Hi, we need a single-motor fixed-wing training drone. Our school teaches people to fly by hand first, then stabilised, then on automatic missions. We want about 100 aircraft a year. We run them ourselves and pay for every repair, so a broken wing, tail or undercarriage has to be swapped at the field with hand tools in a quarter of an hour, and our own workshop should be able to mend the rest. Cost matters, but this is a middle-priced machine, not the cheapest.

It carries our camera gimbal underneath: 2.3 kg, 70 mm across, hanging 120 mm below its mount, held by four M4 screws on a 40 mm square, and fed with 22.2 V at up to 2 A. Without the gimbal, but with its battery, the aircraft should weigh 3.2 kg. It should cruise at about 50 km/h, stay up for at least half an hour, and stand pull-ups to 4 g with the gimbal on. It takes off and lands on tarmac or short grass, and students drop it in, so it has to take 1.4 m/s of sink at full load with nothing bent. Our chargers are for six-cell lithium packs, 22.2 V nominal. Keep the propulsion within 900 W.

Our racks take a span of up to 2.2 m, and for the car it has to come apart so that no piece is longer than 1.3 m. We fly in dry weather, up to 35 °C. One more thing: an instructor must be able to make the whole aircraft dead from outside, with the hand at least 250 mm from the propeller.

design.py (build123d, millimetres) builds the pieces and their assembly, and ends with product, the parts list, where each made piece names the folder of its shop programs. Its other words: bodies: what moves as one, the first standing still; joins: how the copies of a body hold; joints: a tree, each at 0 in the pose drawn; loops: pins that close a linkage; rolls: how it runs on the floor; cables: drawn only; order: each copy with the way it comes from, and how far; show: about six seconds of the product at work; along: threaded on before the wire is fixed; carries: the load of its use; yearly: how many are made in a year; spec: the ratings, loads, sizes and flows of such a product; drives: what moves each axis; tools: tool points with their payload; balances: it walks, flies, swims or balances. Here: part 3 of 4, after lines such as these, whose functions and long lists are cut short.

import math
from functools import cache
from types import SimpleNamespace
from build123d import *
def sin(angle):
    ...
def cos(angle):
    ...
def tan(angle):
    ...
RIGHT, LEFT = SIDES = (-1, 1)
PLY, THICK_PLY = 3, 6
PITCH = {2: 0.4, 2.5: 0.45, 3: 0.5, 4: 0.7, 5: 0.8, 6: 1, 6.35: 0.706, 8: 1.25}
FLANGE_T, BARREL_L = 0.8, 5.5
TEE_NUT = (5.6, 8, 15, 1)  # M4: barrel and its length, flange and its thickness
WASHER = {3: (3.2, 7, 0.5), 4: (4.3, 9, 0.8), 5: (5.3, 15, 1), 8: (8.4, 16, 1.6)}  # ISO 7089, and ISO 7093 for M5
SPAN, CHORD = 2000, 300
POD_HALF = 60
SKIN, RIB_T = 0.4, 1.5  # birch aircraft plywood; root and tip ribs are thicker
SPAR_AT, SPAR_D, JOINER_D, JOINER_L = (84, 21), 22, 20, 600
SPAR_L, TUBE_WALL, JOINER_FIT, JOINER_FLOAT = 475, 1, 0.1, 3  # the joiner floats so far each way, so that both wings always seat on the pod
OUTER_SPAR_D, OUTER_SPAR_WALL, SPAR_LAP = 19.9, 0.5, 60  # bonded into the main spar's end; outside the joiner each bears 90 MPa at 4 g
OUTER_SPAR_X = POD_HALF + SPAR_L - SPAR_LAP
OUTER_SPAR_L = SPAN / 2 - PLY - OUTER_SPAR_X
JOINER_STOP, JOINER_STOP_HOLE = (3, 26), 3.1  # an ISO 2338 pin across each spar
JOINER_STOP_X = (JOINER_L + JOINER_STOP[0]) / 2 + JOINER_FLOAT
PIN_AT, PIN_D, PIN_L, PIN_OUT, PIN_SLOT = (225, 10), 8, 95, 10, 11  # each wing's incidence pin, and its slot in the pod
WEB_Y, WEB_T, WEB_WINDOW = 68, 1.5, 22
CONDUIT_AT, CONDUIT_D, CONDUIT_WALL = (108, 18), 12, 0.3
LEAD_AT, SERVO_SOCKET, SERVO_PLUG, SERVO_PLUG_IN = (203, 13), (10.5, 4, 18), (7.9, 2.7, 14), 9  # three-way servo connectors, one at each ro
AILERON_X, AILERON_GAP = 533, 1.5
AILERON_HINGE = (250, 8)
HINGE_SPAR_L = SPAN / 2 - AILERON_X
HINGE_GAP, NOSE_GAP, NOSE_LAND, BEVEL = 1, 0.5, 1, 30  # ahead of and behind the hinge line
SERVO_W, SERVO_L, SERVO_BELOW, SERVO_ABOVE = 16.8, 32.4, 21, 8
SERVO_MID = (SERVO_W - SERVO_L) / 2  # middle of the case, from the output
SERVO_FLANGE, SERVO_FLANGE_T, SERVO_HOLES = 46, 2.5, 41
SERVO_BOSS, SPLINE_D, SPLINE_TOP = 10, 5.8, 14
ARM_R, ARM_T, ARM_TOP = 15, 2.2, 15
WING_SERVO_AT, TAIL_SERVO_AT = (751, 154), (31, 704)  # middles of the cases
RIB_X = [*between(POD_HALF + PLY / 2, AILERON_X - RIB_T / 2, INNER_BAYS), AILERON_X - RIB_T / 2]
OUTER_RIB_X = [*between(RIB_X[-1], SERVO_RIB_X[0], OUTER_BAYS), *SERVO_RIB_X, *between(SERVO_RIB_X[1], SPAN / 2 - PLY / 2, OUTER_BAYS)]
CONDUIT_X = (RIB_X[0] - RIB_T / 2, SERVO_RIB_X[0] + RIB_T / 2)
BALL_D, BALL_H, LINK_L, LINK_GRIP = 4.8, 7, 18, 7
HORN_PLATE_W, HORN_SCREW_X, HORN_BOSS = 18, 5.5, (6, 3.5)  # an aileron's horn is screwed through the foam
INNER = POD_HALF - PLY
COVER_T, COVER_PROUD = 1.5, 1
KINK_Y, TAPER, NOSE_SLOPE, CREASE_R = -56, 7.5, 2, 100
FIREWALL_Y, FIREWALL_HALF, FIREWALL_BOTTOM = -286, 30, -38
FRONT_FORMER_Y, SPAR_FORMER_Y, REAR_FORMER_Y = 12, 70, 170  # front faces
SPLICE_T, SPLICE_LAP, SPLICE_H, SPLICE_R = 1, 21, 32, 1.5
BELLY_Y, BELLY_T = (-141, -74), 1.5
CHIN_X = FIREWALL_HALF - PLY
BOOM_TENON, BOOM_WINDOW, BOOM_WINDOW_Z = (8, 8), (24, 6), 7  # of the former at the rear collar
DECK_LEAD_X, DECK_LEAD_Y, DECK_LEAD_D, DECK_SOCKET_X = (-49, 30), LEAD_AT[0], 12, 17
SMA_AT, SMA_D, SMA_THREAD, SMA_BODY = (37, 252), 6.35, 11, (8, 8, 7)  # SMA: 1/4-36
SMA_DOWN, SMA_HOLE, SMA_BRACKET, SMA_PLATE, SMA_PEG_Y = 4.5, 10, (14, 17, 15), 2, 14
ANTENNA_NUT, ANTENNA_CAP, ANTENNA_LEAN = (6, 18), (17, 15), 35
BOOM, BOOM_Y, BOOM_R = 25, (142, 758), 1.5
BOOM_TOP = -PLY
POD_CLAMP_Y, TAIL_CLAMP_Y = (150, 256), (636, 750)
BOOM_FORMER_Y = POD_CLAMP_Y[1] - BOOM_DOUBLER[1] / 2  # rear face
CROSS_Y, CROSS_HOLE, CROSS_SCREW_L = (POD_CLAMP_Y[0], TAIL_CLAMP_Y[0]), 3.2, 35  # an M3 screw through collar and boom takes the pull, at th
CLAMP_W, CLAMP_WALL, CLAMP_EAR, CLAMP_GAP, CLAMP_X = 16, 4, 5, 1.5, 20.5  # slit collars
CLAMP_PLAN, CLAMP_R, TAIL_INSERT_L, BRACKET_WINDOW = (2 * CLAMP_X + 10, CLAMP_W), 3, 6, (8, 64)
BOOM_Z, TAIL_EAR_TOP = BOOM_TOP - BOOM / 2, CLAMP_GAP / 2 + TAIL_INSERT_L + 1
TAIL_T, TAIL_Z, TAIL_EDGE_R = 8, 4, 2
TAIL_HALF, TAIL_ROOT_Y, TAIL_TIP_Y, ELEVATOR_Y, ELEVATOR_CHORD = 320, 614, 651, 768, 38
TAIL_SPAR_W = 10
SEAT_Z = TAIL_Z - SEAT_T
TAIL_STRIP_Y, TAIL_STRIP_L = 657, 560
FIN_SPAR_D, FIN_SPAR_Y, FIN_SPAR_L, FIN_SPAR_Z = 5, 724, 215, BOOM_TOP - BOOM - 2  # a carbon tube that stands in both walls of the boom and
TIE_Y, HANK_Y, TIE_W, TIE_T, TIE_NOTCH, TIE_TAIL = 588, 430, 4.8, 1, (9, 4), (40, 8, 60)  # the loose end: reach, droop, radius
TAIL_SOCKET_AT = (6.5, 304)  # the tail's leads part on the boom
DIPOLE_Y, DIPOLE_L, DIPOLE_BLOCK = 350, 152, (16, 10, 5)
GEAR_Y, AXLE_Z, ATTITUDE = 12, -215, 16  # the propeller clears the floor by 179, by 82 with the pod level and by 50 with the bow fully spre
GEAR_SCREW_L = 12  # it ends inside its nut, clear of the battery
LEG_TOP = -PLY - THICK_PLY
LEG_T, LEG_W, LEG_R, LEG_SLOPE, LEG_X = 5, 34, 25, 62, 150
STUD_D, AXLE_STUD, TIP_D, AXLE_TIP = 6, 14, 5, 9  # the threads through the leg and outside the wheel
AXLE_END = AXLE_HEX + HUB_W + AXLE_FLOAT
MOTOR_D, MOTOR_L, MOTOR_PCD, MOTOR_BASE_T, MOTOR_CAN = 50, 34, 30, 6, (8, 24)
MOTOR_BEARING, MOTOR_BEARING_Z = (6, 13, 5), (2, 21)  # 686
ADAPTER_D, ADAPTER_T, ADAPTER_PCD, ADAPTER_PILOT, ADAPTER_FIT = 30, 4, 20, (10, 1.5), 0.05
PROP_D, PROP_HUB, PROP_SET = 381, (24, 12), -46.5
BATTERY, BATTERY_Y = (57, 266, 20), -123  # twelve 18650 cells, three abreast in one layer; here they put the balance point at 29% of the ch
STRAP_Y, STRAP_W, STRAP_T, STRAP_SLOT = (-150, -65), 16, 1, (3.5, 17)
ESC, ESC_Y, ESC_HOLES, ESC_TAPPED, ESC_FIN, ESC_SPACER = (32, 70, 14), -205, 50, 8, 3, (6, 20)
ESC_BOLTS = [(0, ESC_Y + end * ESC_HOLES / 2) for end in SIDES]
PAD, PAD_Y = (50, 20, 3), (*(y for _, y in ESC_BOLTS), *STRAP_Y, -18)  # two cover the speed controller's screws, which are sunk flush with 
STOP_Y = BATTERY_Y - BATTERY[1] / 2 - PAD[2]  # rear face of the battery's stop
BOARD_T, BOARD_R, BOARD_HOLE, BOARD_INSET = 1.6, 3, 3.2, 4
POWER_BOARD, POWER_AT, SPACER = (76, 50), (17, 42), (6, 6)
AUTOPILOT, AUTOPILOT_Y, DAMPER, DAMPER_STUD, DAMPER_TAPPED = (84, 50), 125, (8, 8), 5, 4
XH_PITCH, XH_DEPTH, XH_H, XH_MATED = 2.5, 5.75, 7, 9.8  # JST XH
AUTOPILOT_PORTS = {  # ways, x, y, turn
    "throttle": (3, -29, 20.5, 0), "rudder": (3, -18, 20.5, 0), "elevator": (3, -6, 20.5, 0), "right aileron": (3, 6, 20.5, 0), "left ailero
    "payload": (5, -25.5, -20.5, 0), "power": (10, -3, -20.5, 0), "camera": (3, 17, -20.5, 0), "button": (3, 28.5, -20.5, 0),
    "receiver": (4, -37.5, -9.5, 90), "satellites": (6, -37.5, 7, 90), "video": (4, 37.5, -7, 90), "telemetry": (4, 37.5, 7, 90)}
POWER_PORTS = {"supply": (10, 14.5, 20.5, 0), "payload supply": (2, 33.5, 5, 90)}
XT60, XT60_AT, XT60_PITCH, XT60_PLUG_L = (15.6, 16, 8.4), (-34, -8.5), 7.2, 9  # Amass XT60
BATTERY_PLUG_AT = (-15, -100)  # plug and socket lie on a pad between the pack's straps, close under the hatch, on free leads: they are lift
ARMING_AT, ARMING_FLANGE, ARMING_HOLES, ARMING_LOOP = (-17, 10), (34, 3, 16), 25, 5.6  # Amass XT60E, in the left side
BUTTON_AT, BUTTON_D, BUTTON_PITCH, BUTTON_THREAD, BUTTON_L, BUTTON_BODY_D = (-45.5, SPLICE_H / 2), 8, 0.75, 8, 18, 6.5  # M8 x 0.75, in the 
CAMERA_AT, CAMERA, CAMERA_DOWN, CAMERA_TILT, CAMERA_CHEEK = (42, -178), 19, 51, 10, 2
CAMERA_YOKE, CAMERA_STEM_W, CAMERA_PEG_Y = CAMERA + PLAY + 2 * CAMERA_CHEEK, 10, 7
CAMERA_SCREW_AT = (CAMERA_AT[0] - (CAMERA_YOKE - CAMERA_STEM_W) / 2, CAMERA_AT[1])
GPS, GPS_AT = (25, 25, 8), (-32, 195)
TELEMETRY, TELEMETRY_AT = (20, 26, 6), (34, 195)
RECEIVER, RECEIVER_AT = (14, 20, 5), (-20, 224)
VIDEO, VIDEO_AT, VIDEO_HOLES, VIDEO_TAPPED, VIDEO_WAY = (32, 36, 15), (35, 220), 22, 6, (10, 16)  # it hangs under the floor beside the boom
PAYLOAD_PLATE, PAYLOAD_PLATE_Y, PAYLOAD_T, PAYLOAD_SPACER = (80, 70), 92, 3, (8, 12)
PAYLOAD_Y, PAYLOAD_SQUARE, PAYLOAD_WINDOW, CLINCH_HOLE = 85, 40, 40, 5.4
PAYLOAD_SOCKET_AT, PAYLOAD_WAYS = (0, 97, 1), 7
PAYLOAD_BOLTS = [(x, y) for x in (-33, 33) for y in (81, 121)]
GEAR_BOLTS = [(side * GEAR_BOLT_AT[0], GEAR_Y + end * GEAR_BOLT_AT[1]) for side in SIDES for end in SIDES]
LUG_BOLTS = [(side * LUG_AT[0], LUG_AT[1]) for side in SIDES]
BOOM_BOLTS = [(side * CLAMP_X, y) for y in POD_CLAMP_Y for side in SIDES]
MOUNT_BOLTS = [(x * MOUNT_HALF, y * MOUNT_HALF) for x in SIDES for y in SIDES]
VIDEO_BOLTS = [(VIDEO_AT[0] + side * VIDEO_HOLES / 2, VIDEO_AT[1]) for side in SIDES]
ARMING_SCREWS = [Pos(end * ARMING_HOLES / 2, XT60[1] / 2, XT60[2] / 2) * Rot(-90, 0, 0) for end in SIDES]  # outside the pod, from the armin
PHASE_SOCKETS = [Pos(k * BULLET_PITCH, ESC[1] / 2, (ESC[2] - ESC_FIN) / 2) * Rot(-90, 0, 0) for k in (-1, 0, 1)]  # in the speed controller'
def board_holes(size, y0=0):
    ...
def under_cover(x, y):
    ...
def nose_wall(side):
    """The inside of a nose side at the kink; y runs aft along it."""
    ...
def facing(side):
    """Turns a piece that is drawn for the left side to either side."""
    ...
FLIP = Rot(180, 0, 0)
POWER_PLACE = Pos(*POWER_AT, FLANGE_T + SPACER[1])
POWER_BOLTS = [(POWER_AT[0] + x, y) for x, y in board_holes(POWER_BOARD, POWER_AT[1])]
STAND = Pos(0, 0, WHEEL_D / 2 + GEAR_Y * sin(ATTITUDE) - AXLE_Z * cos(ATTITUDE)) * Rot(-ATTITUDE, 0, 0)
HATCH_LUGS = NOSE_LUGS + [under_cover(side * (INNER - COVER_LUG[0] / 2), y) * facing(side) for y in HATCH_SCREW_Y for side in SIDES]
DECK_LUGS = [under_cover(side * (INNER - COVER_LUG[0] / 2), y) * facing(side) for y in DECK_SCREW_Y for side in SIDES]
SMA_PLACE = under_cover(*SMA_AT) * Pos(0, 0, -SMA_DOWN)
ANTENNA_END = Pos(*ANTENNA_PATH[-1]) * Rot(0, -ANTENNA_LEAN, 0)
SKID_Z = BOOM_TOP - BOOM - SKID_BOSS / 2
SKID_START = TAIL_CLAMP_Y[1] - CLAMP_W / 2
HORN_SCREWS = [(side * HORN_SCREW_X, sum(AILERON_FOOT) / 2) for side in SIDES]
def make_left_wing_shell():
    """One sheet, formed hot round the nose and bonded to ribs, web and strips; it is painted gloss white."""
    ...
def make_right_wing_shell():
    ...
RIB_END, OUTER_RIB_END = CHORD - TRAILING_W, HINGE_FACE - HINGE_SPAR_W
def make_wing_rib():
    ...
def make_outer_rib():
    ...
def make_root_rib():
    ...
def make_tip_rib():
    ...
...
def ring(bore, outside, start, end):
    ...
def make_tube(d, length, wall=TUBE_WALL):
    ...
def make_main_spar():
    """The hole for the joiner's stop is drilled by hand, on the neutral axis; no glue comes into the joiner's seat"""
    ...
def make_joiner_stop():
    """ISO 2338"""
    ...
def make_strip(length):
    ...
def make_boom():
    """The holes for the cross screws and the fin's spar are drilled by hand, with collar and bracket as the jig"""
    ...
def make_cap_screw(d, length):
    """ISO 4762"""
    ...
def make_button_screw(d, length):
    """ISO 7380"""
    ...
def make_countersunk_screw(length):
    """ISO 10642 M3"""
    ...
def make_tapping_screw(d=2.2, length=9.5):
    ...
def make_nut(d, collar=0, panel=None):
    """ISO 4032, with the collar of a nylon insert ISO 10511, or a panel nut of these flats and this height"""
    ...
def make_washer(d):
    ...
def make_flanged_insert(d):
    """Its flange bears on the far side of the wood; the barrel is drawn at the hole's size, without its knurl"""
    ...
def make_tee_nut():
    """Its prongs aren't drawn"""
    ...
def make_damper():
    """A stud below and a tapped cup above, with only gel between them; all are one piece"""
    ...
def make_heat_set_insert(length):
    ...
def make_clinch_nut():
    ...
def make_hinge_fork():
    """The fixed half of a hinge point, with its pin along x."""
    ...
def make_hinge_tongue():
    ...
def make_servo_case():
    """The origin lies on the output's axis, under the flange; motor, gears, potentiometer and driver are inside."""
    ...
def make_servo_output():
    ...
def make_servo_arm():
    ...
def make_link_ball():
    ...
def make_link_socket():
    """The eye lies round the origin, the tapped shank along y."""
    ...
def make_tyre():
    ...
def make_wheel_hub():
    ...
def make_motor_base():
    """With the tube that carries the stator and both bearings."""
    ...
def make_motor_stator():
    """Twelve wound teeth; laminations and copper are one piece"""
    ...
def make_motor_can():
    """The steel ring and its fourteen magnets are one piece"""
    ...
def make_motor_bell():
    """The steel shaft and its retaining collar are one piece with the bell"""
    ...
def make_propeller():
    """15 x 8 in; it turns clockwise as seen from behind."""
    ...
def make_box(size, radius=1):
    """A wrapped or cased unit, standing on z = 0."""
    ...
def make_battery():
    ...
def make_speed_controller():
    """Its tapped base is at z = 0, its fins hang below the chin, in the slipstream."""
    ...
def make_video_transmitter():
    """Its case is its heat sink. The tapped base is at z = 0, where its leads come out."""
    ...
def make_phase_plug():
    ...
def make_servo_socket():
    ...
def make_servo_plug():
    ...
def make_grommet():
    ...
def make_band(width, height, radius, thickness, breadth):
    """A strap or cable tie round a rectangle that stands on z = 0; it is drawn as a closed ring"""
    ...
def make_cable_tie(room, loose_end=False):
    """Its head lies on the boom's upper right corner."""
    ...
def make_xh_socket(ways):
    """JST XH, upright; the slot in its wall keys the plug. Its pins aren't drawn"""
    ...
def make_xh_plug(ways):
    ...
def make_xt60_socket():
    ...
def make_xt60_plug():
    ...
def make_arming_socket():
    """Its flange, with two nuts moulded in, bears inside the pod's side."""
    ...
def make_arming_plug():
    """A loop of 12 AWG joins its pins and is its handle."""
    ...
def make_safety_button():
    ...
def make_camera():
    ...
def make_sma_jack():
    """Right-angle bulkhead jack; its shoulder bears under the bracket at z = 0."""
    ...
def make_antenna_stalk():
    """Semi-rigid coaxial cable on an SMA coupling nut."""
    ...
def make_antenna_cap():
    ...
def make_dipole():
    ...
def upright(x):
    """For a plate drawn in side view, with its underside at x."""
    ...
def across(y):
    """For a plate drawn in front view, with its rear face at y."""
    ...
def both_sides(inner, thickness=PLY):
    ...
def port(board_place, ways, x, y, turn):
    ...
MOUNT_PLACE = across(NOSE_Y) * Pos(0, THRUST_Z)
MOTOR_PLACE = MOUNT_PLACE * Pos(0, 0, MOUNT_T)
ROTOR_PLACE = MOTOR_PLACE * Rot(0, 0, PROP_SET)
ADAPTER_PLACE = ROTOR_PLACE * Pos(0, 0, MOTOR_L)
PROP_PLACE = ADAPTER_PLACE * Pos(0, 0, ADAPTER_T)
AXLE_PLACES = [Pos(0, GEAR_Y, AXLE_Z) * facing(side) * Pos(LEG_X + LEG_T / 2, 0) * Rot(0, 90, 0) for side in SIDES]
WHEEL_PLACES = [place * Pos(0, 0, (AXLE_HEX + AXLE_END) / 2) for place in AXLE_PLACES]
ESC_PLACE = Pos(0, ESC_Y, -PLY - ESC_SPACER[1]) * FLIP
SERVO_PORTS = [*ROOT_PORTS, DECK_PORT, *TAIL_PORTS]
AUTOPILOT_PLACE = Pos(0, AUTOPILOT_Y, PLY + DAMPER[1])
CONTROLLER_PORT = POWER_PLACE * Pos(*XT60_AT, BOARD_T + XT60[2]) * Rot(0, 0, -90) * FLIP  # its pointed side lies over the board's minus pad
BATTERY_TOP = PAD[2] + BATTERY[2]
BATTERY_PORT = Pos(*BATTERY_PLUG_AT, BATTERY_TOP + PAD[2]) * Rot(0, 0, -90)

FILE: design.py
ARMING_PLACE = Pos(POD_HALF - XT60[1] / 2, ARMING_AT[0], ARMING_AT[1] - XT60[2] / 2) * Rot(0, 0, -90)
BUTTON_PLACE = Pos(POD_HALF, *BUTTON_AT) * Rot(0, -90, 0)
PORTS = {name: port(place, *size) for place, ports in ((AUTOPILOT_PLACE, AUTOPILOT_PORTS), (POWER_PLACE, POWER_PORTS)) for name, size in ports.items()}
WAYS = {name: size[0] for name, size in (AUTOPILOT_PORTS | POWER_PORTS).items()}
CAMERA_PLACE = Pos(*CAMERA_AT, -PLY - CAMERA_DOWN) * Rot(CAMERA_TILT, 0, 0)
PAYLOAD_Z = -PLY - PAYLOAD_SPACER[1]
PAD_PLACES = [*(Pos(0, y) for y in PAD_Y), across(STOP_Y + PAD[2]) * Pos(0, PAD[1] / 2), Pos(0, BATTERY_PLUG_AT[1], BATTERY_TOP)]
HORN_PLATES = [DRIVES[name].horn * Pos(0, 0, -AILERON_HINGE[1] - COVER_T) for name in ("right aileron", "left aileron")]
COLLAR_SEATS = [Pos(-CLAMP_X, y, BOOM_TOP - CLAMP_EAR) * FLIP for y in POD_CLAMP_Y]
PINCH_SEATS = [Pos(CLAMP_X, y, BOOM_Z - CLAMP_GAP / 2 - CLAMP_EAR) * FLIP for y in POD_CLAMP_Y + TAIL_CLAMP_Y]
CROSS_SEATS = [Pos(0, y, BOOM_TOP - BOOM - CLAMP_WALL) * FLIP for y in CROSS_Y]
COVER_LUGS = HATCH_LUGS + DECK_LUGS

if __name__ == "__main__":
    drives = list(DRIVES.values())
    nose_side, chin_side, centre_former, kink_splice = make_nose_side(), make_chin_side(), make_centre_former(), make_kink_splice()
    wing_rib, outer_rib, root_rib, tip_rib, wing_lug, spar_web = make_wing_rib(), make_outer_rib(), make_root_rib(), make_tip_rib(), make_wing_lug(), make_spar_web()
    trailing_strip, aileron_spar, joiner_stop, horn_plate = make_trailing_strip(), make_hinge_spar(), make_joiner_stop(), make_horn_plate()
    main_spar, outer_spar, incidence_pin = make_main_spar(), make_tube(OUTER_SPAR_D, OUTER_SPAR_L, OUTER_SPAR_WALL), make_tube(PIN_D, PIN_L)
    conduit = ring(CONDUIT_D - 2 * CONDUIT_WALL, CONDUIT_D, 0, CONDUIT_X[1] - CONDUIT_X[0])
    cover_lug, battery_pad, axle, tee_nut = make_cover_lug(), make_battery_pad(), make_axle(), make_tee_nut()
    servo_frame, servo_case, servo_output, servo_arm = make_servo_frame(), make_servo_case(), make_servo_output(), make_servo_arm()
    aileron_horn, tail_horn, aileron_rod, link_ball, link_socket = make_aileron_horn(), make_tail_horn(), make_aileron_rod(), make_link_ball(), make_link_socket()
    hinge_fork, hinge_tongue, tapping_screw, clinch_nut = make_hinge_fork(), make_hinge_tongue(), make_tapping_screw(), make_clinch_nut()
    tyre, wheel_hub, damper = make_tyre(), make_wheel_hub(), make_damper()
    board_spacer, controller_spacer, payload_spacer = [ring(BOARD_HOLE, d, 0, length) for d, length in (SPACER, ESC_SPACER, PAYLOAD_SPACER)]
    inner_ring, outer_ring = ring(MOTOR_BEARING[0], 8.2, 0, MOTOR_BEARING[2]), ring(8.3, MOTOR_BEARING[1], 0, MOTOR_BEARING[2])
    strap = make_band(BATTERY[0], PLY + PAD[2] + BATTERY[2], 1, STRAP_T, STRAP_W)
    phase_plug, servo_socket, servo_plug, grommet = make_phase_plug(), make_servo_socket(), make_servo_plug(), make_grommet()
    sockets, plugs = [{ways: make(ways) for ways in set(WAYS.values())} for make in (make_xh_socket, make_xh_plug)]
    assembly = Compound(children=[
        STAND * Pos(0, 0, -PLY) * make_floor(),  # Floor-1
        STAND * upright(-POD_HALF) * make_right_centre_side(),  # Right centre side-1
        STAND * upright(INNER) * make_left_centre_side(),  # Left centre side-1
        *[STAND * nose_wall(side) * place * nose_side for side, place in zip(SIDES, both_sides(0))],  # Nose side
        *[STAND * Pos(side * INNER, KINK_Y, SPLICE_H / 2) * Rot(0, 90 - 90 * side, 0) * kink_splice for side in SIDES],  # Kink splice
        *[STAND * across(y + PLY) * centre_former for y in (FRONT_FORMER_Y, SPAR_FORMER_Y)],  # Centre former
        STAND * across(REAR_FORMER_Y + PLY) * make_rear_former(),  # Rear former-1
        STAND * across(FIREWALL_Y) * make_firewall(),  # Firewall-1
        *[STAND * place * chin_side for place in both_sides(CHIN_X)],  # Chin side
        STAND * across(BOOM_FORMER_Y) * make_boom_former(),  # Boom former-1
        STAND * across(STOP_Y) * make_battery_stop(),  # Battery stop-1
        STAND * Pos(0, 0, -PLY - BELLY_T) * make_belly_plate(),  # Belly plate-1
        STAND * make_centre_doubler(),  # Centre doubler-1
        STAND * Pos(0, POD_CLAMP_Y[1]) * make_boom_doubler(),  # Boom doubler-1
        STAND * Pos(0, GEAR_Y, LEG_TOP) * make_gear_plate(),  # Gear plate-1
        STAND * make_hatch(),  # Hatch-1
        STAND * make_deck(),  # Deck-1
        *[STAND * place * cover_lug for place in COVER_LUGS],  # Cover lug
        *[STAND * place * make_heat_set_insert(4) for place in COVER_LUGS],  # Cover insert
        *[STAND * place * Pos(0, 0, COVER_T) * make_button_screw(3, 6) for place in COVER_LUGS],  # Cover screw
        STAND * upright(-JOINER_L / 2) * Pos(*SPAR_AT) * make_tube(JOINER_D - JOINER_FIT, JOINER_L, TUBE_WALL - JOINER_FIT / 2),  # Joiner-1
        STAND * Pos(-POD_HALF, 0) * make_right_wing_shell(),  # Right wing shell-1
        STAND * Pos(POD_HALF, 0) * make_left_wing_shell(),  # Left wing shell-1
        *[STAND * Pos(0, WEB_Y) * facing(side) * across(WEB_T / 2) * spar_web for side in SIDES],  # Spar web
        *[STAND * Pos(side * (POD_HALF + AILERON_X) / 2, RIB_END, SKIN) * trailing_strip for side in SIDES],  # Trailing strip
        *[STAND * Pos(side * (AILERON_X + HINGE_SPAR_L / 2), OUTER_RIB_END, SKIN) * aileron_spar for side in SIDES],  # Hinge spar
        *[STAND * upright(side * x - RIB_T / 2) * outer_rib for side in SIDES for x in OUTER_RIB_X],  # Outer rib

        *[STAND * upright(side * x - RIB_T / 2) * wing_rib for side in SIDES for x in RIB_X],  # Wing rib
        *[STAND * place * root_rib for place in both_sides(POD_HALF)],  # Root rib
        *[STAND * place * tip_rib for place in both_sides(SPAN / 2 - PLY)],  # Tip rib
        *[STAND * Pos(0, *SPAR_AT) * facing(side) * upright(POD_HALF) * main_spar for side in SIDES],  # Main spar
        *[STAND * place * Pos(*SPAR_AT) * outer_spar for place in both_sides(OUTER_SPAR_X, OUTER_SPAR_L)],  # Outer spar
        *[STAND * Pos(side * JOINER_STOP_X, SPAR_AT[0] - JOINER_STOP[1] / 2, SPAR_AT[1]) * Rot(-90, 0, 0) * joiner_stop for side in SIDES],  # Joiner stop
        *[STAND * place * Pos(*PIN_AT) * incidence_pin for place in both_sides(POD_HALF - PIN_OUT, PIN_L)],  # Incidence pin
        *[STAND * place * Pos(*CONDUIT_AT) * conduit for place in both_sides(CONDUIT_X[0], CONDUIT_X[1] - CONDUIT_X[0])],  # Conduit
        *[STAND * Pos(*place, PLY) * facing(side) * wing_lug for side, place in zip(SIDES, LUG_BOLTS)],  # Wing lug
        *[STAND * Pos(*place, -PLY) * FLIP * make_flanged_insert(4) for place in LUG_BOLTS],  # Wing insert
        *[STAND * Pos(*place, 2 * PLY) * make_washer(4) for place in LUG_BOLTS],  # Wing washer
        *[STAND * Pos(*place, 2 * PLY + WASHER[4][2]) * make_cap_screw(4, 10) for place in LUG_BOLTS],  # Wing screw
        STAND * DRIVES["right aileron"].surface * make_right_aileron(),  # Right aileron-1
        STAND * DRIVES["left aileron"].surface * make_left_aileron(),  # Left aileron-1
        STAND * across(BOOM_Y[1]) * Pos(0, BOOM_Z) * make_boom(),  # Boom-1
        STAND * Pos(0, POD_CLAMP_Y[0], BOOM_Z) * make_front_collar(),  # Front collar-1
        STAND * Pos(0, POD_CLAMP_Y[1], BOOM_Z) * make_boom_collar(),  # Boom collar-1
        STAND * Pos(0, SKID_START, SKID_Z) * make_tail_skid(),  # Tail skid-1
        *[STAND * Pos(*place, PLY) * make_flanged_insert(3) for place in BOOM_BOLTS],  # Boom insert
        *[STAND * Pos(CLAMP_X, y, BOOM_Z + TAIL_EAR_TOP) * make_heat_set_insert(TAIL_INSERT_L) for y in TAIL_CLAMP_Y],  # Tail insert
        *[STAND * seat * make_washer(3) for seat in COLLAR_SEATS + PINCH_SEATS],  # Collar washer
        *[STAND * seat * Pos(0, 0, WASHER[3][2]) * make_cap_screw(3, 12) for seat in COLLAR_SEATS],  # Collar screw
        *[STAND * seat * Pos(0, 0, WASHER[3][2]) * make_cap_screw(3, 25) for seat in PINCH_SEATS[:2]],  # Pinch screw
        *[STAND * seat * Pos(0, 0, WASHER[3][2]) * make_cap_screw(3, 14) for seat in PINCH_SEATS[2:]],  # Tail screw
        *[STAND * Pos(0, y, z) * make_flanged_insert(3) for y, z in zip(CROSS_Y, (PLY, TAIL_Z))],  # Cross insert
        *[STAND * seat * make_washer(3) for seat in CROSS_SEATS],  # Cross washer
        *[STAND * seat * Pos(0, 0, WASHER[3][2]) * make_cap_screw(3, CROSS_SCREW_L) for seat in CROSS_SEATS],  # Cross screw
        STAND * Pos(0, 0, BOOM_Z) * make_tail_bracket(),  # Tail bracket-1
        STAND * Pos(0, 0, SEAT_Z) * make_tail_seat(),  # Tail seat-1
        STAND * Pos(0, 0, TAIL_Z) * make_tailplane(),  # Tailplane-1
        STAND * Pos(0, TAIL_STRIP_Y, TAIL_Z) * make_strip(TAIL_STRIP_L),  # Tailplane strip-1
        STAND * ELEVATOR_AXIS * Pos(0, -HINGE_GAP - TAIL_SPAR_W / 2) * make_tail_spar(),  # Tail spar-1
        STAND * upright(-TAIL_T / 2) * make_fin(),  # Fin-1
        STAND * Pos(0, FIN_SPAR_Y, FIN_SPAR_Z) * make_tube(FIN_SPAR_D, FIN_SPAR_L),  # Fin spar-1
        STAND * RUDDER_AXIS * Pos(0, -HINGE_GAP - TAIL_SPAR_W / 2) * make_fin_post(),  # Fin post-1
        STAND * DRIVES["elevator"].surface * make_elevator(),  # Elevator-1
        STAND * DRIVES["elevator"].surface * make_elevator_edge(),  # Elevator edge-1
        STAND * DRIVES["rudder"].surface * make_rudder(),  # Rudder-1
        *[STAND * DRIVES[name].hinge * Pos(x, 0) * hinge_fork for name, x in HINGES],  # Hinge fork
        *[STAND * DRIVES[name].surface * Pos(x, 0) * hinge_tongue for name, x in HINGES],  # Hinge tongue
        *[STAND * drive.frame * servo_frame for drive in drives],  # Servo frame
        *[STAND * drive.servo * servo_case for drive in drives],  # Servo case
        *[STAND * drive.servo * Pos(0, SERVO_MID + end * SERVO_HOLES / 2, SERVO_FLANGE_T) * tapping_screw for drive in drives for end in SIDES],  # Servo screw
        *[STAND * drive.arm * servo_output for drive in drives],  # Servo output
        *[STAND * drive.arm * servo_arm for drive in drives],  # Servo arm
        *[STAND * drive.arm * Pos(0, 0, ARM_TOP) * make_button_screw(2.5, 6) for drive in drives],  # Arm screw
        *[STAND * drive.horn * aileron_horn for drive in drives[:2]],  # Aileron horn
        *[STAND * place * horn_plate for place in HORN_PLATES],  # Horn plate
        *[STAND * drive.horn * Pos(*hole, aileron_top() + HORN_BOSS[1]) * make_cap_screw(2, 20) for drive in drives[:2] for hole in HORN_SCREWS],  # Horn screw
        *[STAND * place * Pos(*hole) * FLIP * make_nut(2, 0.6) for place in HORN_PLATES for hole in HORN_SCREWS],  # Horn nut
        *[STAND * drive.horn * tail_horn for drive in drives[2:]],  # Tail horn
        *[STAND * drive.rod * aileron_rod for drive in drives[:2]],  # Aileron rod
        STAND * DRIVES["elevator"].rod * make_elevator_rod(),  # Elevator rod-1
        STAND * DRIVES["rudder"].rod * make_rudder_rod(),  # Rudder rod-1
        *[STAND * place * link_socket for drive in drives for place in drive.links],  # Link socket
        *[STAND * place * Pos(0, LINK_L) * Rot(-90, 0, 0) * make_nut(2) for drive in drives for place in drive.links],  # Jam nut
        *[STAND * place * link_ball for drive in drives for place in drive.balls],  # Link ball
        *[STAND * place * Pos(0, 0, BALL_H / 2) * make_cap_screw(2, 12) for drive in drives for place in drive.balls],  # Link screw
        *[STAND * place * make_nut(2, 0.6) for drive in drives for place in drive.nuts],  # Link nut
        STAND * Pos(0, GEAR_Y, LEG_TOP) * make_leg_bow(),  # Leg bow-1
        *[STAND * Pos(*place) * tee_nut for place in GEAR_BOLTS],  # Gear nut
        *[STAND * Pos(*place, LEG_TOP - LEG_T) * FLIP * make_cap_screw(4, GEAR_SCREW_L) for place in GEAR_BOLTS],  # Gear screw
        *[STAND * place * axle for place in AXLE_PLACES],  # Axle
        *[STAND * place * Pos(0, 0, -LEG_T) * FLIP * make_nut(STUD_D, 1.8) for place in AXLE_PLACES],  # Axle nut
        *[STAND * place * wheel_hub for place in WHEEL_PLACES],  # Wheel hub
        *[STAND * place * tyre for place in WHEEL_PLACES],  # Tyre
        *[STAND * place * Pos(0, 0, AXLE_END) * make_washer(TIP_D) for place in AXLE_PLACES],  # Wheel washer
        *[STAND * place * Pos(0, 0, AXLE_END + WASHER[TIP_D][2]) * make_nut(TIP_D, 1.5) for place in AXLE_PLACES],  # Wheel nut
        STAND * MOUNT_PLACE * make_cross_mount(),  # Cross mount-1
        *[STAND * MOUNT_PLACE * Pos(*place, -THICK_PLY) * FLIP * make_flanged_insert(4) for place in MOUNT_BOLTS],  # Firewall insert
        *[STAND * MOTOR_PLACE * Pos(*place) * make_button_screw(4, 10) for place in MOUNT_BOLTS],  # Mount screw
        *[STAND * MOUNT_PLACE * place * FLIP * make_countersunk_screw(8) for place in PolarLocations(MOTOR_PCD / 2, 4, 45)],  # Motor screw
        STAND * MOTOR_PLACE * make_motor_base(),  # Motor base-1
        STAND * MOTOR_PLACE * make_motor_stator(),  # Motor stator-1
        *[STAND * MOTOR_PLACE * Pos(0, 0, z) * outer_ring for z in MOTOR_BEARING_Z],  # Motor bearing outer
        *[STAND * ROTOR_PLACE * Pos(0, 0, z) * inner_ring for z in MOTOR_BEARING_Z],  # Motor bearing inner
        STAND * ROTOR_PLACE * make_motor_can(),  # Motor can-1
        STAND * ROTOR_PLACE * make_motor_bell(),  # Motor bell-1
        STAND * ADAPTER_PLACE * make_prop_adapter(),  # Prop adapter-1
        *[STAND * PROP_PLACE * place * make_countersunk_screw(10) for place in PolarLocations(ADAPTER_PCD / 2, 4)],  # Adapter screw
        STAND * PROP_PLACE * make_propeller(),  # Propeller-1
        STAND * PROP_PLACE * Pos(0, 0, PROP_HUB[1]) * make_washer(8),  # Prop washer-1
        STAND * PROP_PLACE * Pos(0, 0, PROP_HUB[1] + WASHER[8][2]) * make_nut(8, 2.4),  # Prop nut-1
        STAND * ESC_PLACE * make_speed_controller(),  # Speed controller-1
        *[STAND * ESC_PLACE * place * phase_plug for place in PHASE_SOCKETS],  # Phase plug
        *[STAND * Pos(*place, -PLY) * FLIP * controller_spacer for place in ESC_BOLTS],  # Controller spacer
        *[STAND * Pos(*place) * make_countersunk_screw(30) for place in ESC_BOLTS],  # Controller screw
        *[STAND * place * battery_pad for place in PAD_PLACES],  # Battery pad
        STAND * Pos(0, BATTERY_Y, PAD[2]) * make_battery(),  # Battery-1
        *[STAND * Pos(0, y, -PLY) * strap for y in STRAP_Y],  # Battery strap
        STAND * POWER_PLACE * make_power_board(),  # Power board-1
        *[STAND * Pos(*place, FLANGE_T) * board_spacer for place in POWER_BOLTS],  # Board spacer
        *[STAND * POWER_PLACE * Pos(*place, BOARD_T) * make_cap_screw(3, 12) for place in board_holes(POWER_BOARD)],  # Board screw
        *[STAND * Pos(*place) * make_flanged_insert(3) for place in POWER_BOLTS],  # Board insert
        STAND * BATTERY_PORT * make_xt60_socket(),  # Battery socket-1
        STAND * BATTERY_PORT * make_xt60_plug(),  # Battery plug-1
        STAND * CONTROLLER_PORT * make_xt60_socket(),  # Controller socket-1
        STAND * CONTROLLER_PORT * make_xt60_plug(),  # Controller plug-1
        STAND * ARMING_PLACE * make_arming_socket(),  # Arming socket-1
        *[STAND * ARMING_PLACE * place * make_button_screw(3, 6) for place in ARMING_SCREWS],  # Arming screw
        STAND * ARMING_PLACE * make_arming_plug(),  # Arming plug-1
        STAND * AUTOPILOT_PLACE * make_autopilot(),  # Autopilot-1
        *[STAND * Pos(*place, PLY) * damper for place in board_holes(AUTOPILOT, AUTOPILOT_Y)],  # Damper
        *[STAND * Pos(*place, -PLY) * FLIP * make_flanged_insert(3) for place in board_holes(AUTOPILOT, AUTOPILOT_Y)],  # Autopilot insert
        *[STAND * AUTOPILOT_PLACE * Pos(*place, BOARD_T) * make_cap_screw(3, 5) for place in board_holes(AUTOPILOT)],  # Autopilot screw
        *[STAND * place * sockets[2] for name, place in PORTS.items() if WAYS[name] == 2],  # Socket 2-way
        *[STAND * place * sockets[3] for name, place in PORTS.items() if WAYS[name] == 3],  # Socket 3-way
        *[STAND * place * sockets[4] for name, place in PORTS.items() if WAYS[name] == 4],  # Socket 4-way
        *[STAND * place * sockets[5] for name, place in PORTS.items() if WAYS[name] == 5],  # Socket 5-way
        *[STAND * place * sockets[6] for name, place in PORTS.items() if WAYS[name] == 6],  # Socket 6-way
        *[STAND * place * sockets[10] for name, place in PORTS.items() if WAYS[name] == 10],  # Socket 10-way
        *[STAND * place * plugs[2] for name, place in PORTS.items() if WAYS[name] == 2],  # Plug 2-way
        *[STAND * place * plugs[3] for name, place in PORTS.items() if WAYS[name] == 3],  # Plug 3-way
        *[STAND * place * plugs[4] for name, place in PORTS.items() if WAYS[name] == 4],  # Plug 4-way
        *[STAND * place * plugs[5] for name, place in PORTS.items() if WAYS[name] == 5],  # Plug 5-way
        *[STAND * place * plugs[6] for name, place in PORTS.items() if WAYS[name] == 6],  # Plug 6-way
        *[STAND * place * plugs[10] for name, place in PORTS.items() if WAYS[name] == 10],  # Plug 10-way
        STAND * Pos(*PAYLOAD_SOCKET_AT) * FLIP * make_xh_socket(PAYLOAD_WAYS),  # Payload socket-1
        *[STAND * place * servo_socket for place in SERVO_PORTS],  # Servo socket
        *[STAND * place * servo_plug for place in SERVO_PORTS],  # Servo plug
        *[STAND * under_cover(x, DECK_LEAD_Y) * grommet for x in DECK_LEAD_X],  # Grommet
        STAND * BUTTON_PLACE * make_safety_button(),  # Safety button-1
        STAND * BUTTON_PLACE * Pos(0, 0, PLY + SPLICE_T) * make_nut(BUTTON_D, panel=(11, 2)),  # Button nut-1
        STAND * Pos(*GPS_AT) * make_box(GPS),  # Satellite receiver-1
        STAND * Pos(*TELEMETRY_AT) * make_box(TELEMETRY),  # Telemetry radio-1
        STAND * Pos(*RECEIVER_AT) * make_box(RECEIVER),  # Control receiver-1
        STAND * Pos(*VIDEO_AT, -PLY) * FLIP * make_video_transmitter(),  # Video transmitter-1
        *[STAND * Pos(*place) * make_button_screw(3, 8) for place in VIDEO_BOLTS],  # Video screw
        STAND * Pos(*CAMERA_AT, -PLY) * make_camera_bracket(),  # Camera bracket-1
        STAND * Pos(*CAMERA_SCREW_AT, -PLY) * make_heat_set_insert(4),  # Bracket insert-1
        STAND * Pos(*CAMERA_SCREW_AT) * make_button_screw(3, 8),  # Bracket screw-1
        STAND * CAMERA_PLACE * make_camera(),  # Camera-1
        *[STAND * CAMERA_PLACE * facing(side) * Pos(CAMERA_YOKE / 2, 0) * Rot(0, 90, 0) * make_cap_screw(2, 6) for side in SIDES],  # Camera screw
        STAND * Pos(SMA_AT[0], BOOM_FORMER_Y, PLY) * make_antenna_bracket(),  # Antenna bracket-1
        STAND * SMA_PLACE * make_sma_jack(),  # Antenna jack-1
        STAND * SMA_PLACE * Pos(0, 0, SMA_PLATE) * make_nut(SMA_D, panel=(8, 1.6)),  # Antenna nut-1
        STAND * SMA_PLACE * make_antenna_stalk(),  # Antenna stalk-1
        STAND * SMA_PLACE * ANTENNA_END * make_antenna_cap(),  # Antenna cap-1
        STAND * Pos(0, DIPOLE_Y, BOOM_TOP) * make_dipole(),  # Dipole-1
        STAND * Pos(0, TIE_Y, BOOM_TOP - BOOM) * make_cable_tie(2, loose_end=True),  # Cable tie-1
        STAND * Pos(0, HANK_Y, BOOM_TOP - BOOM) * make_cable_tie(12),  # Hank tie-1
        STAND * Pos(0, 0, PAYLOAD_Z - PAYLOAD_T) * make_payload_plate(),  # Payload plate-1
        *[STAND * Pos(0, PAYLOAD_Y, PAYLOAD_Z) * place * clinch_nut for place in GridLocations(PAYLOAD_SQUARE, PAYLOAD_SQUARE, 2, 2)],  # Payload nut
        *[STAND * Pos(*place, PAYLOAD_Z) * payload_spacer for place in PAYLOAD_BOLTS],  # Payload spacer
        *[STAND * Pos(*place, PLY) * make_flanged_insert(3) for place in PAYLOAD_BOLTS],  # Payload insert
        *[STAND * Pos(*place, PAYLOAD_Z - PAYLOAD_T) * FLIP * make_countersunk_screw(20) for place in PAYLOAD_BOLTS],  # Payload screw
    ])


# ---------------------------------------------------------------- the product

def at(*point):
    """A point of the airframe, or the origin of a place, on the floor."""
    return list((STAND * (point[0] if len(point) == 1 else Pos(*point))).position)


def way(vector, place=Pos()):
    """A direction in the airframe, or in one of its places, on the floor."""
    return list((STAND * place * Pos(*vector)).position - (STAND * place).position)


def named(piece, *numbers):
    return [f"{piece}-{number}" for number in numbers]


def every(piece, count):
    return named(piece, *range(1, count + 1))


def made(name, material, finish):
    return {name: {"folder": name.lower().replace(" ", "_"), "material": material, "finish": finish}}


def bought(name, title, finish, material, grams, *threads):
    return {name: {"bought": title, "finish": finish, "material": material, "grams": grams, **({"threads": list(threads)} if threads else {})}}


def thread(d, start, end, male=False, pitch=None):
    return {"male": male, "d": d, "pitch": pitch or PITCH[d], "from": list(start), "to": list(end)}


def flanged(name, d):
    return bought(name, f"knurled flanged insert M{d} for plywood", "brass", "brass C360", 0.3 * d - 0.2, thread(d, (0, 0, FLANGE_T), (0, 0, -BARREL_L)))


def each(names, *words):
    """Several pieces of one material and finish."""
    return {key: value for name in names for key, value in made(name, *words).items()}


def round_places(radius, count, start=0):
    return [(radius * cos(start + 360 * k / count), radius * sin(start + 360 * k / count)) for k in range(count)]


def lead(d, finish, corners):
    """A cable through corners that are rounded to a little over three diameters."""
    points = [Vector(corner) for corner in corners]
    ways = [(b - a).normalized() for a, b in zip(points, points[1:])]
    through = [(points[0], ways[0])]
    for corner, before, after in zip(points[1:], ways, ways[1:]):
        if (turn := before.get_angle(after)) > 0.5:
            reach = max(3.4 * d * tan(turn / 2), d / 2)
            through += [(corner - before * reach, before), (corner + after * reach, after)]
    through.append((points[-1], ways[-1]))
    return {"d": d, "finish": finish, "through": [["frame", at(*point), way(direction)] for point, direction in through]}


def servo_lead(corners):
    """Ground, supply and signal side by side across x, or across the way (x, y) that a corner adds to its place."""
    return [lead(WIRE, colour, [Vector(corner[:3]) + Vector(corner[3:] or (1, 0)) * (k * WIRE) for corner in corners])
            for k, colour in zip((-1, 0, 1), ("#5a3222 plastic", "#a8322a plastic", "#d9a08a plastic"))]


def into_servo(drive):
    return [tuple((DRIVES[drive].servo * Pos(0, SERVO_MID - SERVO_L / 2 - out, 4 - SERVO_BELOW)).position) for out in (18, 0)]


def radio_lead(corners, pairs=2):
    """The twisted supply pair and the twisted signal pairs, side by side."""
    return [lead(WIRE, BLACK if k else "red plastic", [Vector(corner) + Vector((k - (pairs - 1) / 2) * WIRE, 0, 0) for corner in corners]) for k in range(pairs)]


def rise(name, height, way_no=None):
    """From the middle of a plug's top, or from one of its ways, straight up."""
    top = (PORTS[name] * Pos(0 if way_no is None else (way_no - (WAYS[name] - 1) / 2) * XH_PITCH, 0, XH_MATED)).position
    return [tuple(top), (top.X, top.Y, height)]


def servo_ends(place):
    """Where the leads leave a servo socket and its plug."""
    return [tuple((place * Pos(0, 0, z)).position) for z in (0, SERVO_SOCKET[2] - SERVO_PLUG_IN + SERVO_PLUG[2])]


def along_wing(side, place):
    """From the root plug, through a loop of slack that lets the wing come off far enough to unplug it, and through the conduit to the servo's bay."""
    (y, z), loop = LEAD_AT, (RIB_X[0] - 12, POD_HALF + 20)
    return [(*servo_ends(place)[1], 0, -side), (side * loop[0], y, z, -1, -side), (side * loop[0], 165, z, -1, side), (side * loop[1], 165, z, -1, side),
            (side * loop[1], *CONDUIT_AT, -1, -side), (side * WING_SERVO_AT[0], *CONDUIT_AT, 1, -side)]


def to_boom(name, side, place):
    """Through both rear formers, out under the deck, and into a socket on the boom."""
    start = rise(name, SERVO_RISE)
    return start + [(start[0][0], REAR_FORMER_Y, 20), (side * 3.4, 210, BOOM_WINDOW_Z), (side * 3.4, BOOM_FORMER_Y + 8, BOOM_WINDOW_Z), (side * 3.4, 272, 4.4),
                    (side * TAIL_SOCKET_AT[0], 292, servo_ends(place)[0][2]), servo_ends(place)[0]]


def along_boom(side, place):
    """From the plug, over the dipole, round a hank of spare length, and past the tail clamp."""
    lying, inner, outer = BOOM_TOP + WIRE / 2 + 0.1, side * 3, side * 9
    x, y, z = servo_ends(place)[1]
    return [(x, y, z), (x, y + 4, z), (x, DIPOLE_Y - 9, 4), (x, DIPOLE_Y + 6, 4), (inner, 366, lying), (inner, 490, lying), (side * 4, 490, 8), (side * 7, HANK_Y - 8, 7.6), (side * 7, 385, 15),
            (side * 7, 362, 15), (outer, 369, lying), (outer, TIE_Y + 8, lying), (side * TAIL_SERVO_AT[0], TAIL_ROOT_Y + 4, lying)]


def put(copies, direction=None, travel=0, place=Pos()):
    copies = [copies] if isinstance(copies, str) else copies
    return {"put": copies, **({"from": way(direction, place), "travel": travel} if direction else {})}


def group(name, steps, direction, travel, place=Pos()):
    return [{"group": name, "steps": steps}, put("@" + name, direction, travel, place)]


WIRE, THIN_WIRE, THICK_WIRE = 1.4, 1, 4  # 22, 28 and 12 AWG
OVER_JOINER, UNDER_JOINER, SERVO_RISE = 33, 7, 29.5
UP, DOWN, AFT, AHEAD = (0, 0, 1), (0, 0, -1), (0, 1, 0), (0, -1, 0)
WHITE, BLACK = "#dcdde0 paint", "black plastic"
MOTOR = "brushless outrunner motor 50 x 34, 450 rpm/V, 22.2 V 900 W"
SERVO = "metal-geared mini servo 32 x 17 x 31, 6 V 0.47 N m"
SERVO_TORQUE, SERVO_SPEED = 0.47, 540
SIDE_NAMES = {RIGHT: "Right", LEFT: "Left"}
SURFACES = dict(zip(DRIVES, ("Right aileron-1", "Left aileron-1", "Elevator-1", "Rudder-1")))
HINGE_SEATS = dict(zip(DRIVES, ("Hinge spar-1", "Hinge spar-2", "Tail spar-1", "Fin post-1")))
SERVO_SEATS = dict(zip(DRIVES, ("Right wing shell-1", "Left wing shell-1", "Tailplane-1", "Tailplane-1")))
HORNS = dict(zip(DRIVES, every("Aileron horn", 2) + every("Tail horn", 2)))
RODS = dict(zip(DRIVES, every("Aileron rod", 2) + ["Elevator rod-1", "Rudder rod-1"]))
NUMBER = {name: k for k, name in enumerate(DRIVES, 1)}
HINGE_NUMBERS = {name: [k for k, hinge in enumerate(HINGES, 1) if hinge[0] == name] for name in DRIVES}
PORT_NUMBERS = {name: f"{WAYS[name]}-way-{[other for other in PORTS if WAYS[other] == WAYS[name]].index(name) + 1}" for name in PORTS}
RIBS, OUTER_RIBS = [{side: named(piece, *range(k * len(places) + 1, (k + 1) * len(places) + 1)) for k, side in enumerate(SIDES)} for piece, places in (("Wing rib", RIB_X), ("Outer rib", OUTER_RIB_X))]
CENTRE_SIDES, NOSE_SIDES, COLLARS = ["Right centre side-1", "Left centre side-1"], every("Nose side", 2), ["Front collar-1", "Boom collar-1"]
LUG_WALLS = [(NOSE_SIDES if k < 2 else CENTRE_SIDES)[k % 2] for k in range(len(COVER_LUGS))]
*FLOOR_PADS, STOP_PAD, PLUG_PAD = every("Battery pad", len(PAD_PLACES))
ROTOR = ["Motor bell-1", "Motor can-1", *every("Motor bearing inner", 2)]
STATOR = ["Motor base-1", "Motor stator-1", *every("Motor bearing outer", 2)]

# Screws that go into metal have a nylon locking patch, which their standard names leave out
pieces = {
    **each(("Floor", "Right centre side", "Left centre side", "Nose side", "Firewall", "Chin side", "Gear plate", "Tail seat", "Right wing shell", "Left wing shell"), "plywood", WHITE),
    **each(("Centre former", "Rear former", "Boom former", "Battery stop", "Centre doubler", "Boom doubler", "Wing rib", "Outer rib", "Root rib", "Spar web", "Wing lug"), "plywood", "plywood"),
    **each(("Tip rib", "Belly plate"), "plywood", "#55535a paint"), **each(("Hatch", "Deck", "Horn plate"), "ABS", "#dcdddc plastic"), **made("Battery pad", "foam", "black rubber"),
    **each(("Right aileron", "Left aileron", "Tailplane", "Elevator edge", "Fin"), "foam", WHITE),
    **each(("Tail spar", "Fin post", "Hinge spar", "Trailing strip", "Elevator", "Rudder"), "spruce", WHITE),
    **each(("Cover lug", "Servo frame", "Aileron horn", "Tail horn"), "PA12", "white plastic"),
    **each(("Front collar", "Boom collar", "Tail bracket", "Camera bracket", "Antenna bracket"), "PA12", BLACK),
    **each(("Kink splice", "Payload plate"), "aluminium 5052-H32", "aluminium"), **made("Leg bow", "aluminium 7075-T6", "black paint"), **made("Cross mount", "aluminium 6061-T6", "black paint"),
    **made("Prop adapter", "aluminium 6061-T6", "aluminium"), **made("Axle", "stainless steel 303", "stainless steel"), **made("Tail skid", "stainless spring steel 301", "stainless steel"),
    **each(("Aileron rod", "Elevator rod", "Rudder rod"), "stainless steel 304", "stainless steel"),
    **made("Power board", "FR4", "green"), **made("Autopilot", "FR4", "green"),
    **bought("Main spar", f"carbon tube 22 x 20 x {SPAR_L}", BLACK, "carbon fibre", 49),
    **bought("Outer spar", f"ground carbon tube 19.9 x 18.9 x {OUTER_SPAR_L:g}", BLACK, "carbon fibre", 25), **bought("Joiner", f"ground carbon joiner tube 19.9 x 18 x {JOINER_L}", BLACK, "carbon fibre", 53),

    **bought("Incidence pin", f"carbon tube 8 x 6 x {PIN_L}", BLACK, "carbon fibre", 3.3), **bought("Conduit", "paper lead tube 12 x 11.4, with a draw cord", "#c8b79a plastic", "card", 5),
    **bought("Boom", f"square carbon tube 25 x 25 x 1 x {BOOM_Y[1] - BOOM_Y[0]}", BLACK, "carbon fibre", 90),
    **bought("Tailplane strip", f"carbon strip 6 x 1 x {TAIL_STRIP_L}", BLACK, "carbon fibre", 5.2), **bought("Fin spar", f"carbon tube 5 x 3 x {FIN_SPAR_L}", WHITE, "carbon fibre", 4.2),
    **bought("Motor base", MOTOR, "brass", "aluminium 6061-T6", 30, *[thread(3, (x, y, 0), (x, y, MOTOR_BASE_T)) for x, y in round_places(MOTOR_PCD / 2, 4, 45)]),
    **bought("Motor stator", MOTOR, "copper", "copper", 85), **bought("Motor can", MOTOR, "blackened steel", "mild steel S235", 50),
    **bought("Motor bell", MOTOR, "brass", "aluminium 6061-T6", 27, *[thread(3, (x, y, MOTOR_L), (x, y, MOTOR_L - 6)) for x, y in round_places(ADAPTER_PCD / 2, 4)]),
    **bought("Motor bearing outer", MOTOR, "steel", "bearing steel 100Cr6", 1.7), **bought("Motor bearing inner", MOTOR, "steel", "bearing steel 100Cr6", 1),
    **bought("Propeller", "propeller 15 x 8 in, glass-filled nylon", "#8b8e85 plastic", "PA6-GF30", 44),
    **bought("Servo case", SERVO, BLACK, "PA6-GF30", 28), **bought("Servo output", SERVO, "brass", "brass C360", 2, thread(2.5, (0, 0, SPLINE_TOP), (0, 0, SPLINE_TOP - 7))),
    **bought("Servo arm", "double servo arm, 24 teeth", BLACK, "PA6-GF30", 0.7),
    **bought("Link socket", "ball link M2", "dark grey plastic", "PA6", 0.3, thread(2, (0, LINK_L, 0), (0, LINK_L - LINK_GRIP - 2, 0))), **bought("Link ball", "ball link M2", "steel", "brass C360", 0.4),
    **bought("Hinge fork", "pinned hinge point 3 mm", "white plastic", "PA6", 0.1), **bought("Hinge tongue", "pinned hinge point 3 mm", "white plastic", "PA6", 0.1),
    **bought("Wheel hub", "light model wheel 130 x 40, bore 8", "dark grey plastic", "PA6", 24), **bought("Tyre", "light model wheel 130 x 40, bore 8", "black rubber", "foam", 48),
    **bought("Wheel washer", "large washer ISO 7093 M5", "stainless steel", "stainless steel 304", 1.2),
    **bought("Battery", "lithium-ion pack 6S2P of 18650 cells, 22.2 V 6 Ah 60 A, with charge protection board, thermistor and balance socket", "blue plastic", "PVC", 610),
    **bought("Battery strap", "hook-and-loop battery strap 16 x 250", "black fabric", "fabric", 3),
    **bought("Speed controller", "brushless speed controller 6S 60 A, its motor current limit set to 38 A", "dark grey paint", "aluminium 6061-T6", 55,
             *[thread(3, (0, y - ESC_Y, 0), (0, y - ESC_Y, ESC_TAPPED)) for _, y in ESC_BOLTS]),
    **bought("Battery socket", "XT60 cable socket, male pins, 60 A", "yellow plastic", "PA6", 4), **bought("Battery plug", "XT60 plug, female, 60 A", "yellow plastic", "PA6", 3),
    **bought("Controller socket", "XT60PW-F board socket 60 A", "yellow plastic", "PA6", 4), **bought("Controller plug", "XT60 plug, male, 60 A", "yellow plastic", "PA6", 3),
    **bought("Arming socket", "XT60E-F panel socket 60 A", "yellow plastic", "PA6", 6,
             *[thread(3, *[(place * Pos(0, 0, -PLY - depth)).position for depth in (0, ARMING_FLANGE[1])]) for place in ARMING_SCREWS]),
    **bought("Arming plug", "XT60 arming plug with shorting loop, main switch 60 A", "red plastic", "PA6", 6),
    **bought("Payload socket", "JST XH 7-way wire socket 3 A", "white plastic", "PA6", 0.9),
    **{key: value for ways in sorted(set(WAYS.values())) for part in ("Socket", "Plug")
       for key, value in bought(f"{part} {ways}-way", f"JST XH {ways}-way {part.lower()} 3 A", "white plastic", "PA6", 0.1 * ways).items()},
    **bought("Phase plug", "bullet plug 3.5 mm 50 A, sleeved", BLACK, "brass C360", 0.8), **bought("Grommet", "slit grommet 9 for a 12 hole in 1.5 sheet", "white rubber", "silicone", 0.2),
    **bought("Servo socket", "servo socket 3-way 3 A", BLACK, "PA6", 0.7), **bought("Servo plug", "servo plug 3-way 3 A", BLACK, "PA6", 0.4),
    **bought("Safety button", "momentary push button 8 mm with LED, 5 V", "red plastic", "PC", 3, thread(BUTTON_D, (0, 0, 0), (0, 0, BUTTON_THREAD), male=True, pitch=BUTTON_PITCH)),
    **bought("Button nut", "panel nut M8 x 0.75", "steel", "brass C360", 0.8, thread(BUTTON_D, (0, 0, 0), (0, 0, 2), pitch=BUTTON_PITCH)),
    **bought("Satellite receiver", "GPS and GLONASS receiver with patch aerial and I2C compass 5 V 0.3 W", "#c8b79a plastic", "ABS", 13),
    **bought("Telemetry radio", "telemetry radio 5 V 0.5 W", BLACK, "ABS", 6), **bought("Control receiver", "control receiver 900 MHz 5 V 0.3 W", BLACK, "ABS", 2),
    **bought("Video transmitter", "video transmitter 5.8 GHz 5 V 1.5 W, in a finned heat sink", "black paint", "aluminium 6061-T6", 22,
             *[thread(3, (x - VIDEO_AT[0], 0, 0), (x - VIDEO_AT[0], 0, VIDEO_TAPPED)) for x, _ in VIDEO_BOLTS]),
    **bought("Camera", "pilot's camera 19 mm 5 V 0.5 W", BLACK, "ABS", 8, *[thread(2, (side * CAMERA / 2, 0, 0), (side * (CAMERA / 2 - 4.5), 0, 0)) for side in SIDES]),
    **bought("Antenna jack", "SMA right-angle bulkhead jack", "brass", "brass C360", 4, thread(SMA_D, (0, 0, 0), (0, 0, SMA_THREAD), male=True)),
    **bought("Antenna nut", "SMA nut 1/4-36", "brass", "brass C360", 0.3, thread(SMA_D, (0, 0, 0), (0, 0, 1.6))),
    **bought("Antenna stalk", "video antenna 5.8 GHz, SMA", BLACK, "PVC", 6, thread(SMA_D, (0, 0, ANTENNA_NUT[0]), (0, 0, SMA_THREAD))),
    **bought("Antenna cap", "video antenna 5.8 GHz, SMA", "#58bfd8 plastic", "PC", 3), **bought("Dipole", "T dipole antenna 900 MHz", BLACK, "PVC", 3),
    **bought("Cable tie", "cable tie 4.8 x 200", "#b9b6b2 plastic", "PA6", 1), **bought("Hank tie", "cable tie 4.8 x 200, black", BLACK, "PA6", 1),
    **bought("Board spacer", "nylon spacer 3.2 x 6 x 6", "white plastic", "PA6", 0.15), **bought("Payload spacer", "aluminium spacer 3.2 x 8 x 12", "aluminium", "aluminium 6061-T6", 1.4),
    **bought("Controller spacer", "aluminium spacer 3.2 x 6 x 20", "aluminium", "aluminium 6061-T6", 1.1),
    **bought("Damper", "gel vibration mount 8 x 8, M3 stud and M3 cup", "blue rubber", "silicone", 1.2,
             thread(3, (0, 0, 0), (0, 0, -DAMPER_STUD), male=True), thread(3, (0, 0, DAMPER[1]), (0, 0, DAMPER[1] - DAMPER_TAPPED))),
    **bought("Gear nut", "tee nut M4 x 8 with a pronged flange of 15", "zinc steel", "mild steel S235", 2, thread(4, (0, 0, TEE_NUT[3]), (0, 0, -TEE_NUT[1]))),
    **flanged("Wing insert", 4), **flanged("Firewall insert", 4), **flanged("Boom insert", 3), **flanged("Cross insert", 3),
    **flanged("Payload insert", 3), **flanged("Autopilot insert", 3), **flanged("Board insert", 3),
    **{name: {"bought": standard} for name, standard in {
        "Cover insert": "INSERT M3x4", "Bracket insert": "INSERT M3x4", "Tail insert": "INSERT M3x6", "Payload nut": "CLINCH M4",
        "Cover screw": "ISO7380 M3x6", "Wing screw": "ISO4762 M4x10", "Wing washer": "ISO7089 M4", "Collar screw": "ISO4762 M3x12", "Pinch screw": "ISO4762 M3x25", "Tail screw": "ISO4762 M3x14", "Collar washer": "ISO7089 M3",
        "Servo screw": "TAPPING 2.2x9.5", "Arm screw": "ISO7380 M2.5x6", "Link screw": "ISO4762 M2x12", "Link nut": "ISO10511 M2", "Jam nut": "ISO4032 M2",
        "Horn screw": "ISO4762 M2x20", "Horn nut": "ISO10511 M2", "Gear screw": f"ISO4762 M4x{GEAR_SCREW_L}", "Axle nut": "ISO7040 M6", "Wheel nut": "ISO7040 M5",
        "Mount screw": "ISO7380 M4x10", "Motor screw": "ISO10642 M3x8", "Adapter screw": "ISO10642 M3x10", "Prop washer": "ISO7089 M8", "Prop nut": "ISO7040 M8",
        "Controller screw": "ISO10642 M3x30", "Video screw": "ISO7380 M3x8", "Cross screw": f"ISO4762 M3x{CROSS_SCREW_L}", "Cross washer": "ISO7089 M3",
        "Joiner stop": "ISO2338 {}x{}".format(*JOINER_STOP), "Board screw": "ISO4762 M3x12", "Arming screw": "ISO7380 M3x6", "Autopilot screw": "ISO4762 M3x5",
        "Bracket screw": "ISO7380 M3x8", "Camera screw": "ISO4762 M2x6", "Payload screw": "ISO10642 M3x20"}.items()}}
for name in ("Cover screw", "Mount screw", "Horn screw", "Cross screw", "Joiner stop"):
    pieces[name]["finish"] = "stainless steel"

bodies = {"frame": [], "rotor": [*ROTOR, "Prop adapter-1", *every("Adapter screw", 4), "Propeller-1", "Prop washer-1", "Prop nut-1"]}
joints = [{"name": "propeller", "type": "hinge", "on": "frame", "moves": "rotor", "at": at(MOTOR_PLACE), "axis": way(AHEAD)}]
driven = [{"joint": "propeller", "by": ["Motor stator-1", "Motor can-1"], "rated": 0.7, "peak": 0.8, "speed": 8000 * 6}]
loops = []
for k, side in enumerate(SIDES, 1):
    wheel = SIDE_NAMES[side].lower() + " wheel"
    bodies[wheel] = [f"Wheel hub-{k}", f"Tyre-{k}"]
    joints.append({"name": wheel, "type": "hinge", "on": "frame", "moves": wheel, "at": at(WHEEL_PLACES[k - 1]), "axis": [1, 0, 0]})
for name, drive in DRIVES.items():
    k, servo, rod = NUMBER[name], name + " servo", name + " rod"
    bodies[name] = [SURFACES[name], HORNS[name], *named("Hinge tongue", *HINGE_NUMBERS[name]), *(f"Link {part}-{2 * k}" for part in ("ball", "screw", "nut"))]
    if name.endswith("aileron"):
        bodies[name] += [f"Horn plate-{k}", *named("Horn screw", 2 * k - 1, 2 * k), *named("Horn nut", 2 * k - 1, 2 * k)]
    bodies[servo] = [f"Servo output-{k}", f"Servo arm-{k}", f"Arm screw-{k}", *(f"Link {part}-{2 * k - 1}" for part in ("ball", "screw", "nut"))]
    bodies[rod] = [RODS[name], *named("Link socket", 2 * k - 1, 2 * k), *named("Jam nut", 2 * k - 1, 2 * k)]
    # The servo's hinge has no range of its own here: it follows through the rod, about 50 degrees each way of the 60 that the servo has
    joints += [
        {"name": name, "type": "hinge", "on": "frame", "moves": name, "at": at(drive.horn), "axis": way((1, 0, 0), drive.hinge), "range": [end * drive.throw - drive.angle for end in SIDES]},
        {"name": servo, "type": "hinge", "on": "frame", "moves": servo, "at": at(drive.servo), "axis": way(UP, drive.servo)},
        {"name": rod, "type": "ball", "on": servo, "moves": rod, "at": at(drive.balls[0]), "axis": way(UP, drive.servo)}]
    loops.append({"between": [rod, name], "type": "ball", "at": at(drive.balls[1])})
    # The servo turns its arm; its torque and speed are given at the surface's hinge, by the linkage's ratio at neutral
    driven.append({"joint": name, "by": [f"Servo case-{k}", f"Servo output-{k}"], "rated": round(SERVO_TORQUE * drive.ratio / 3, 2), "peak": round(0.9 * SERVO_TORQUE * drive.ratio, 2),
                   "speed": round(SERVO_SPEED / drive.ratio)})
bodies["elevator"].append("Elevator edge-1")
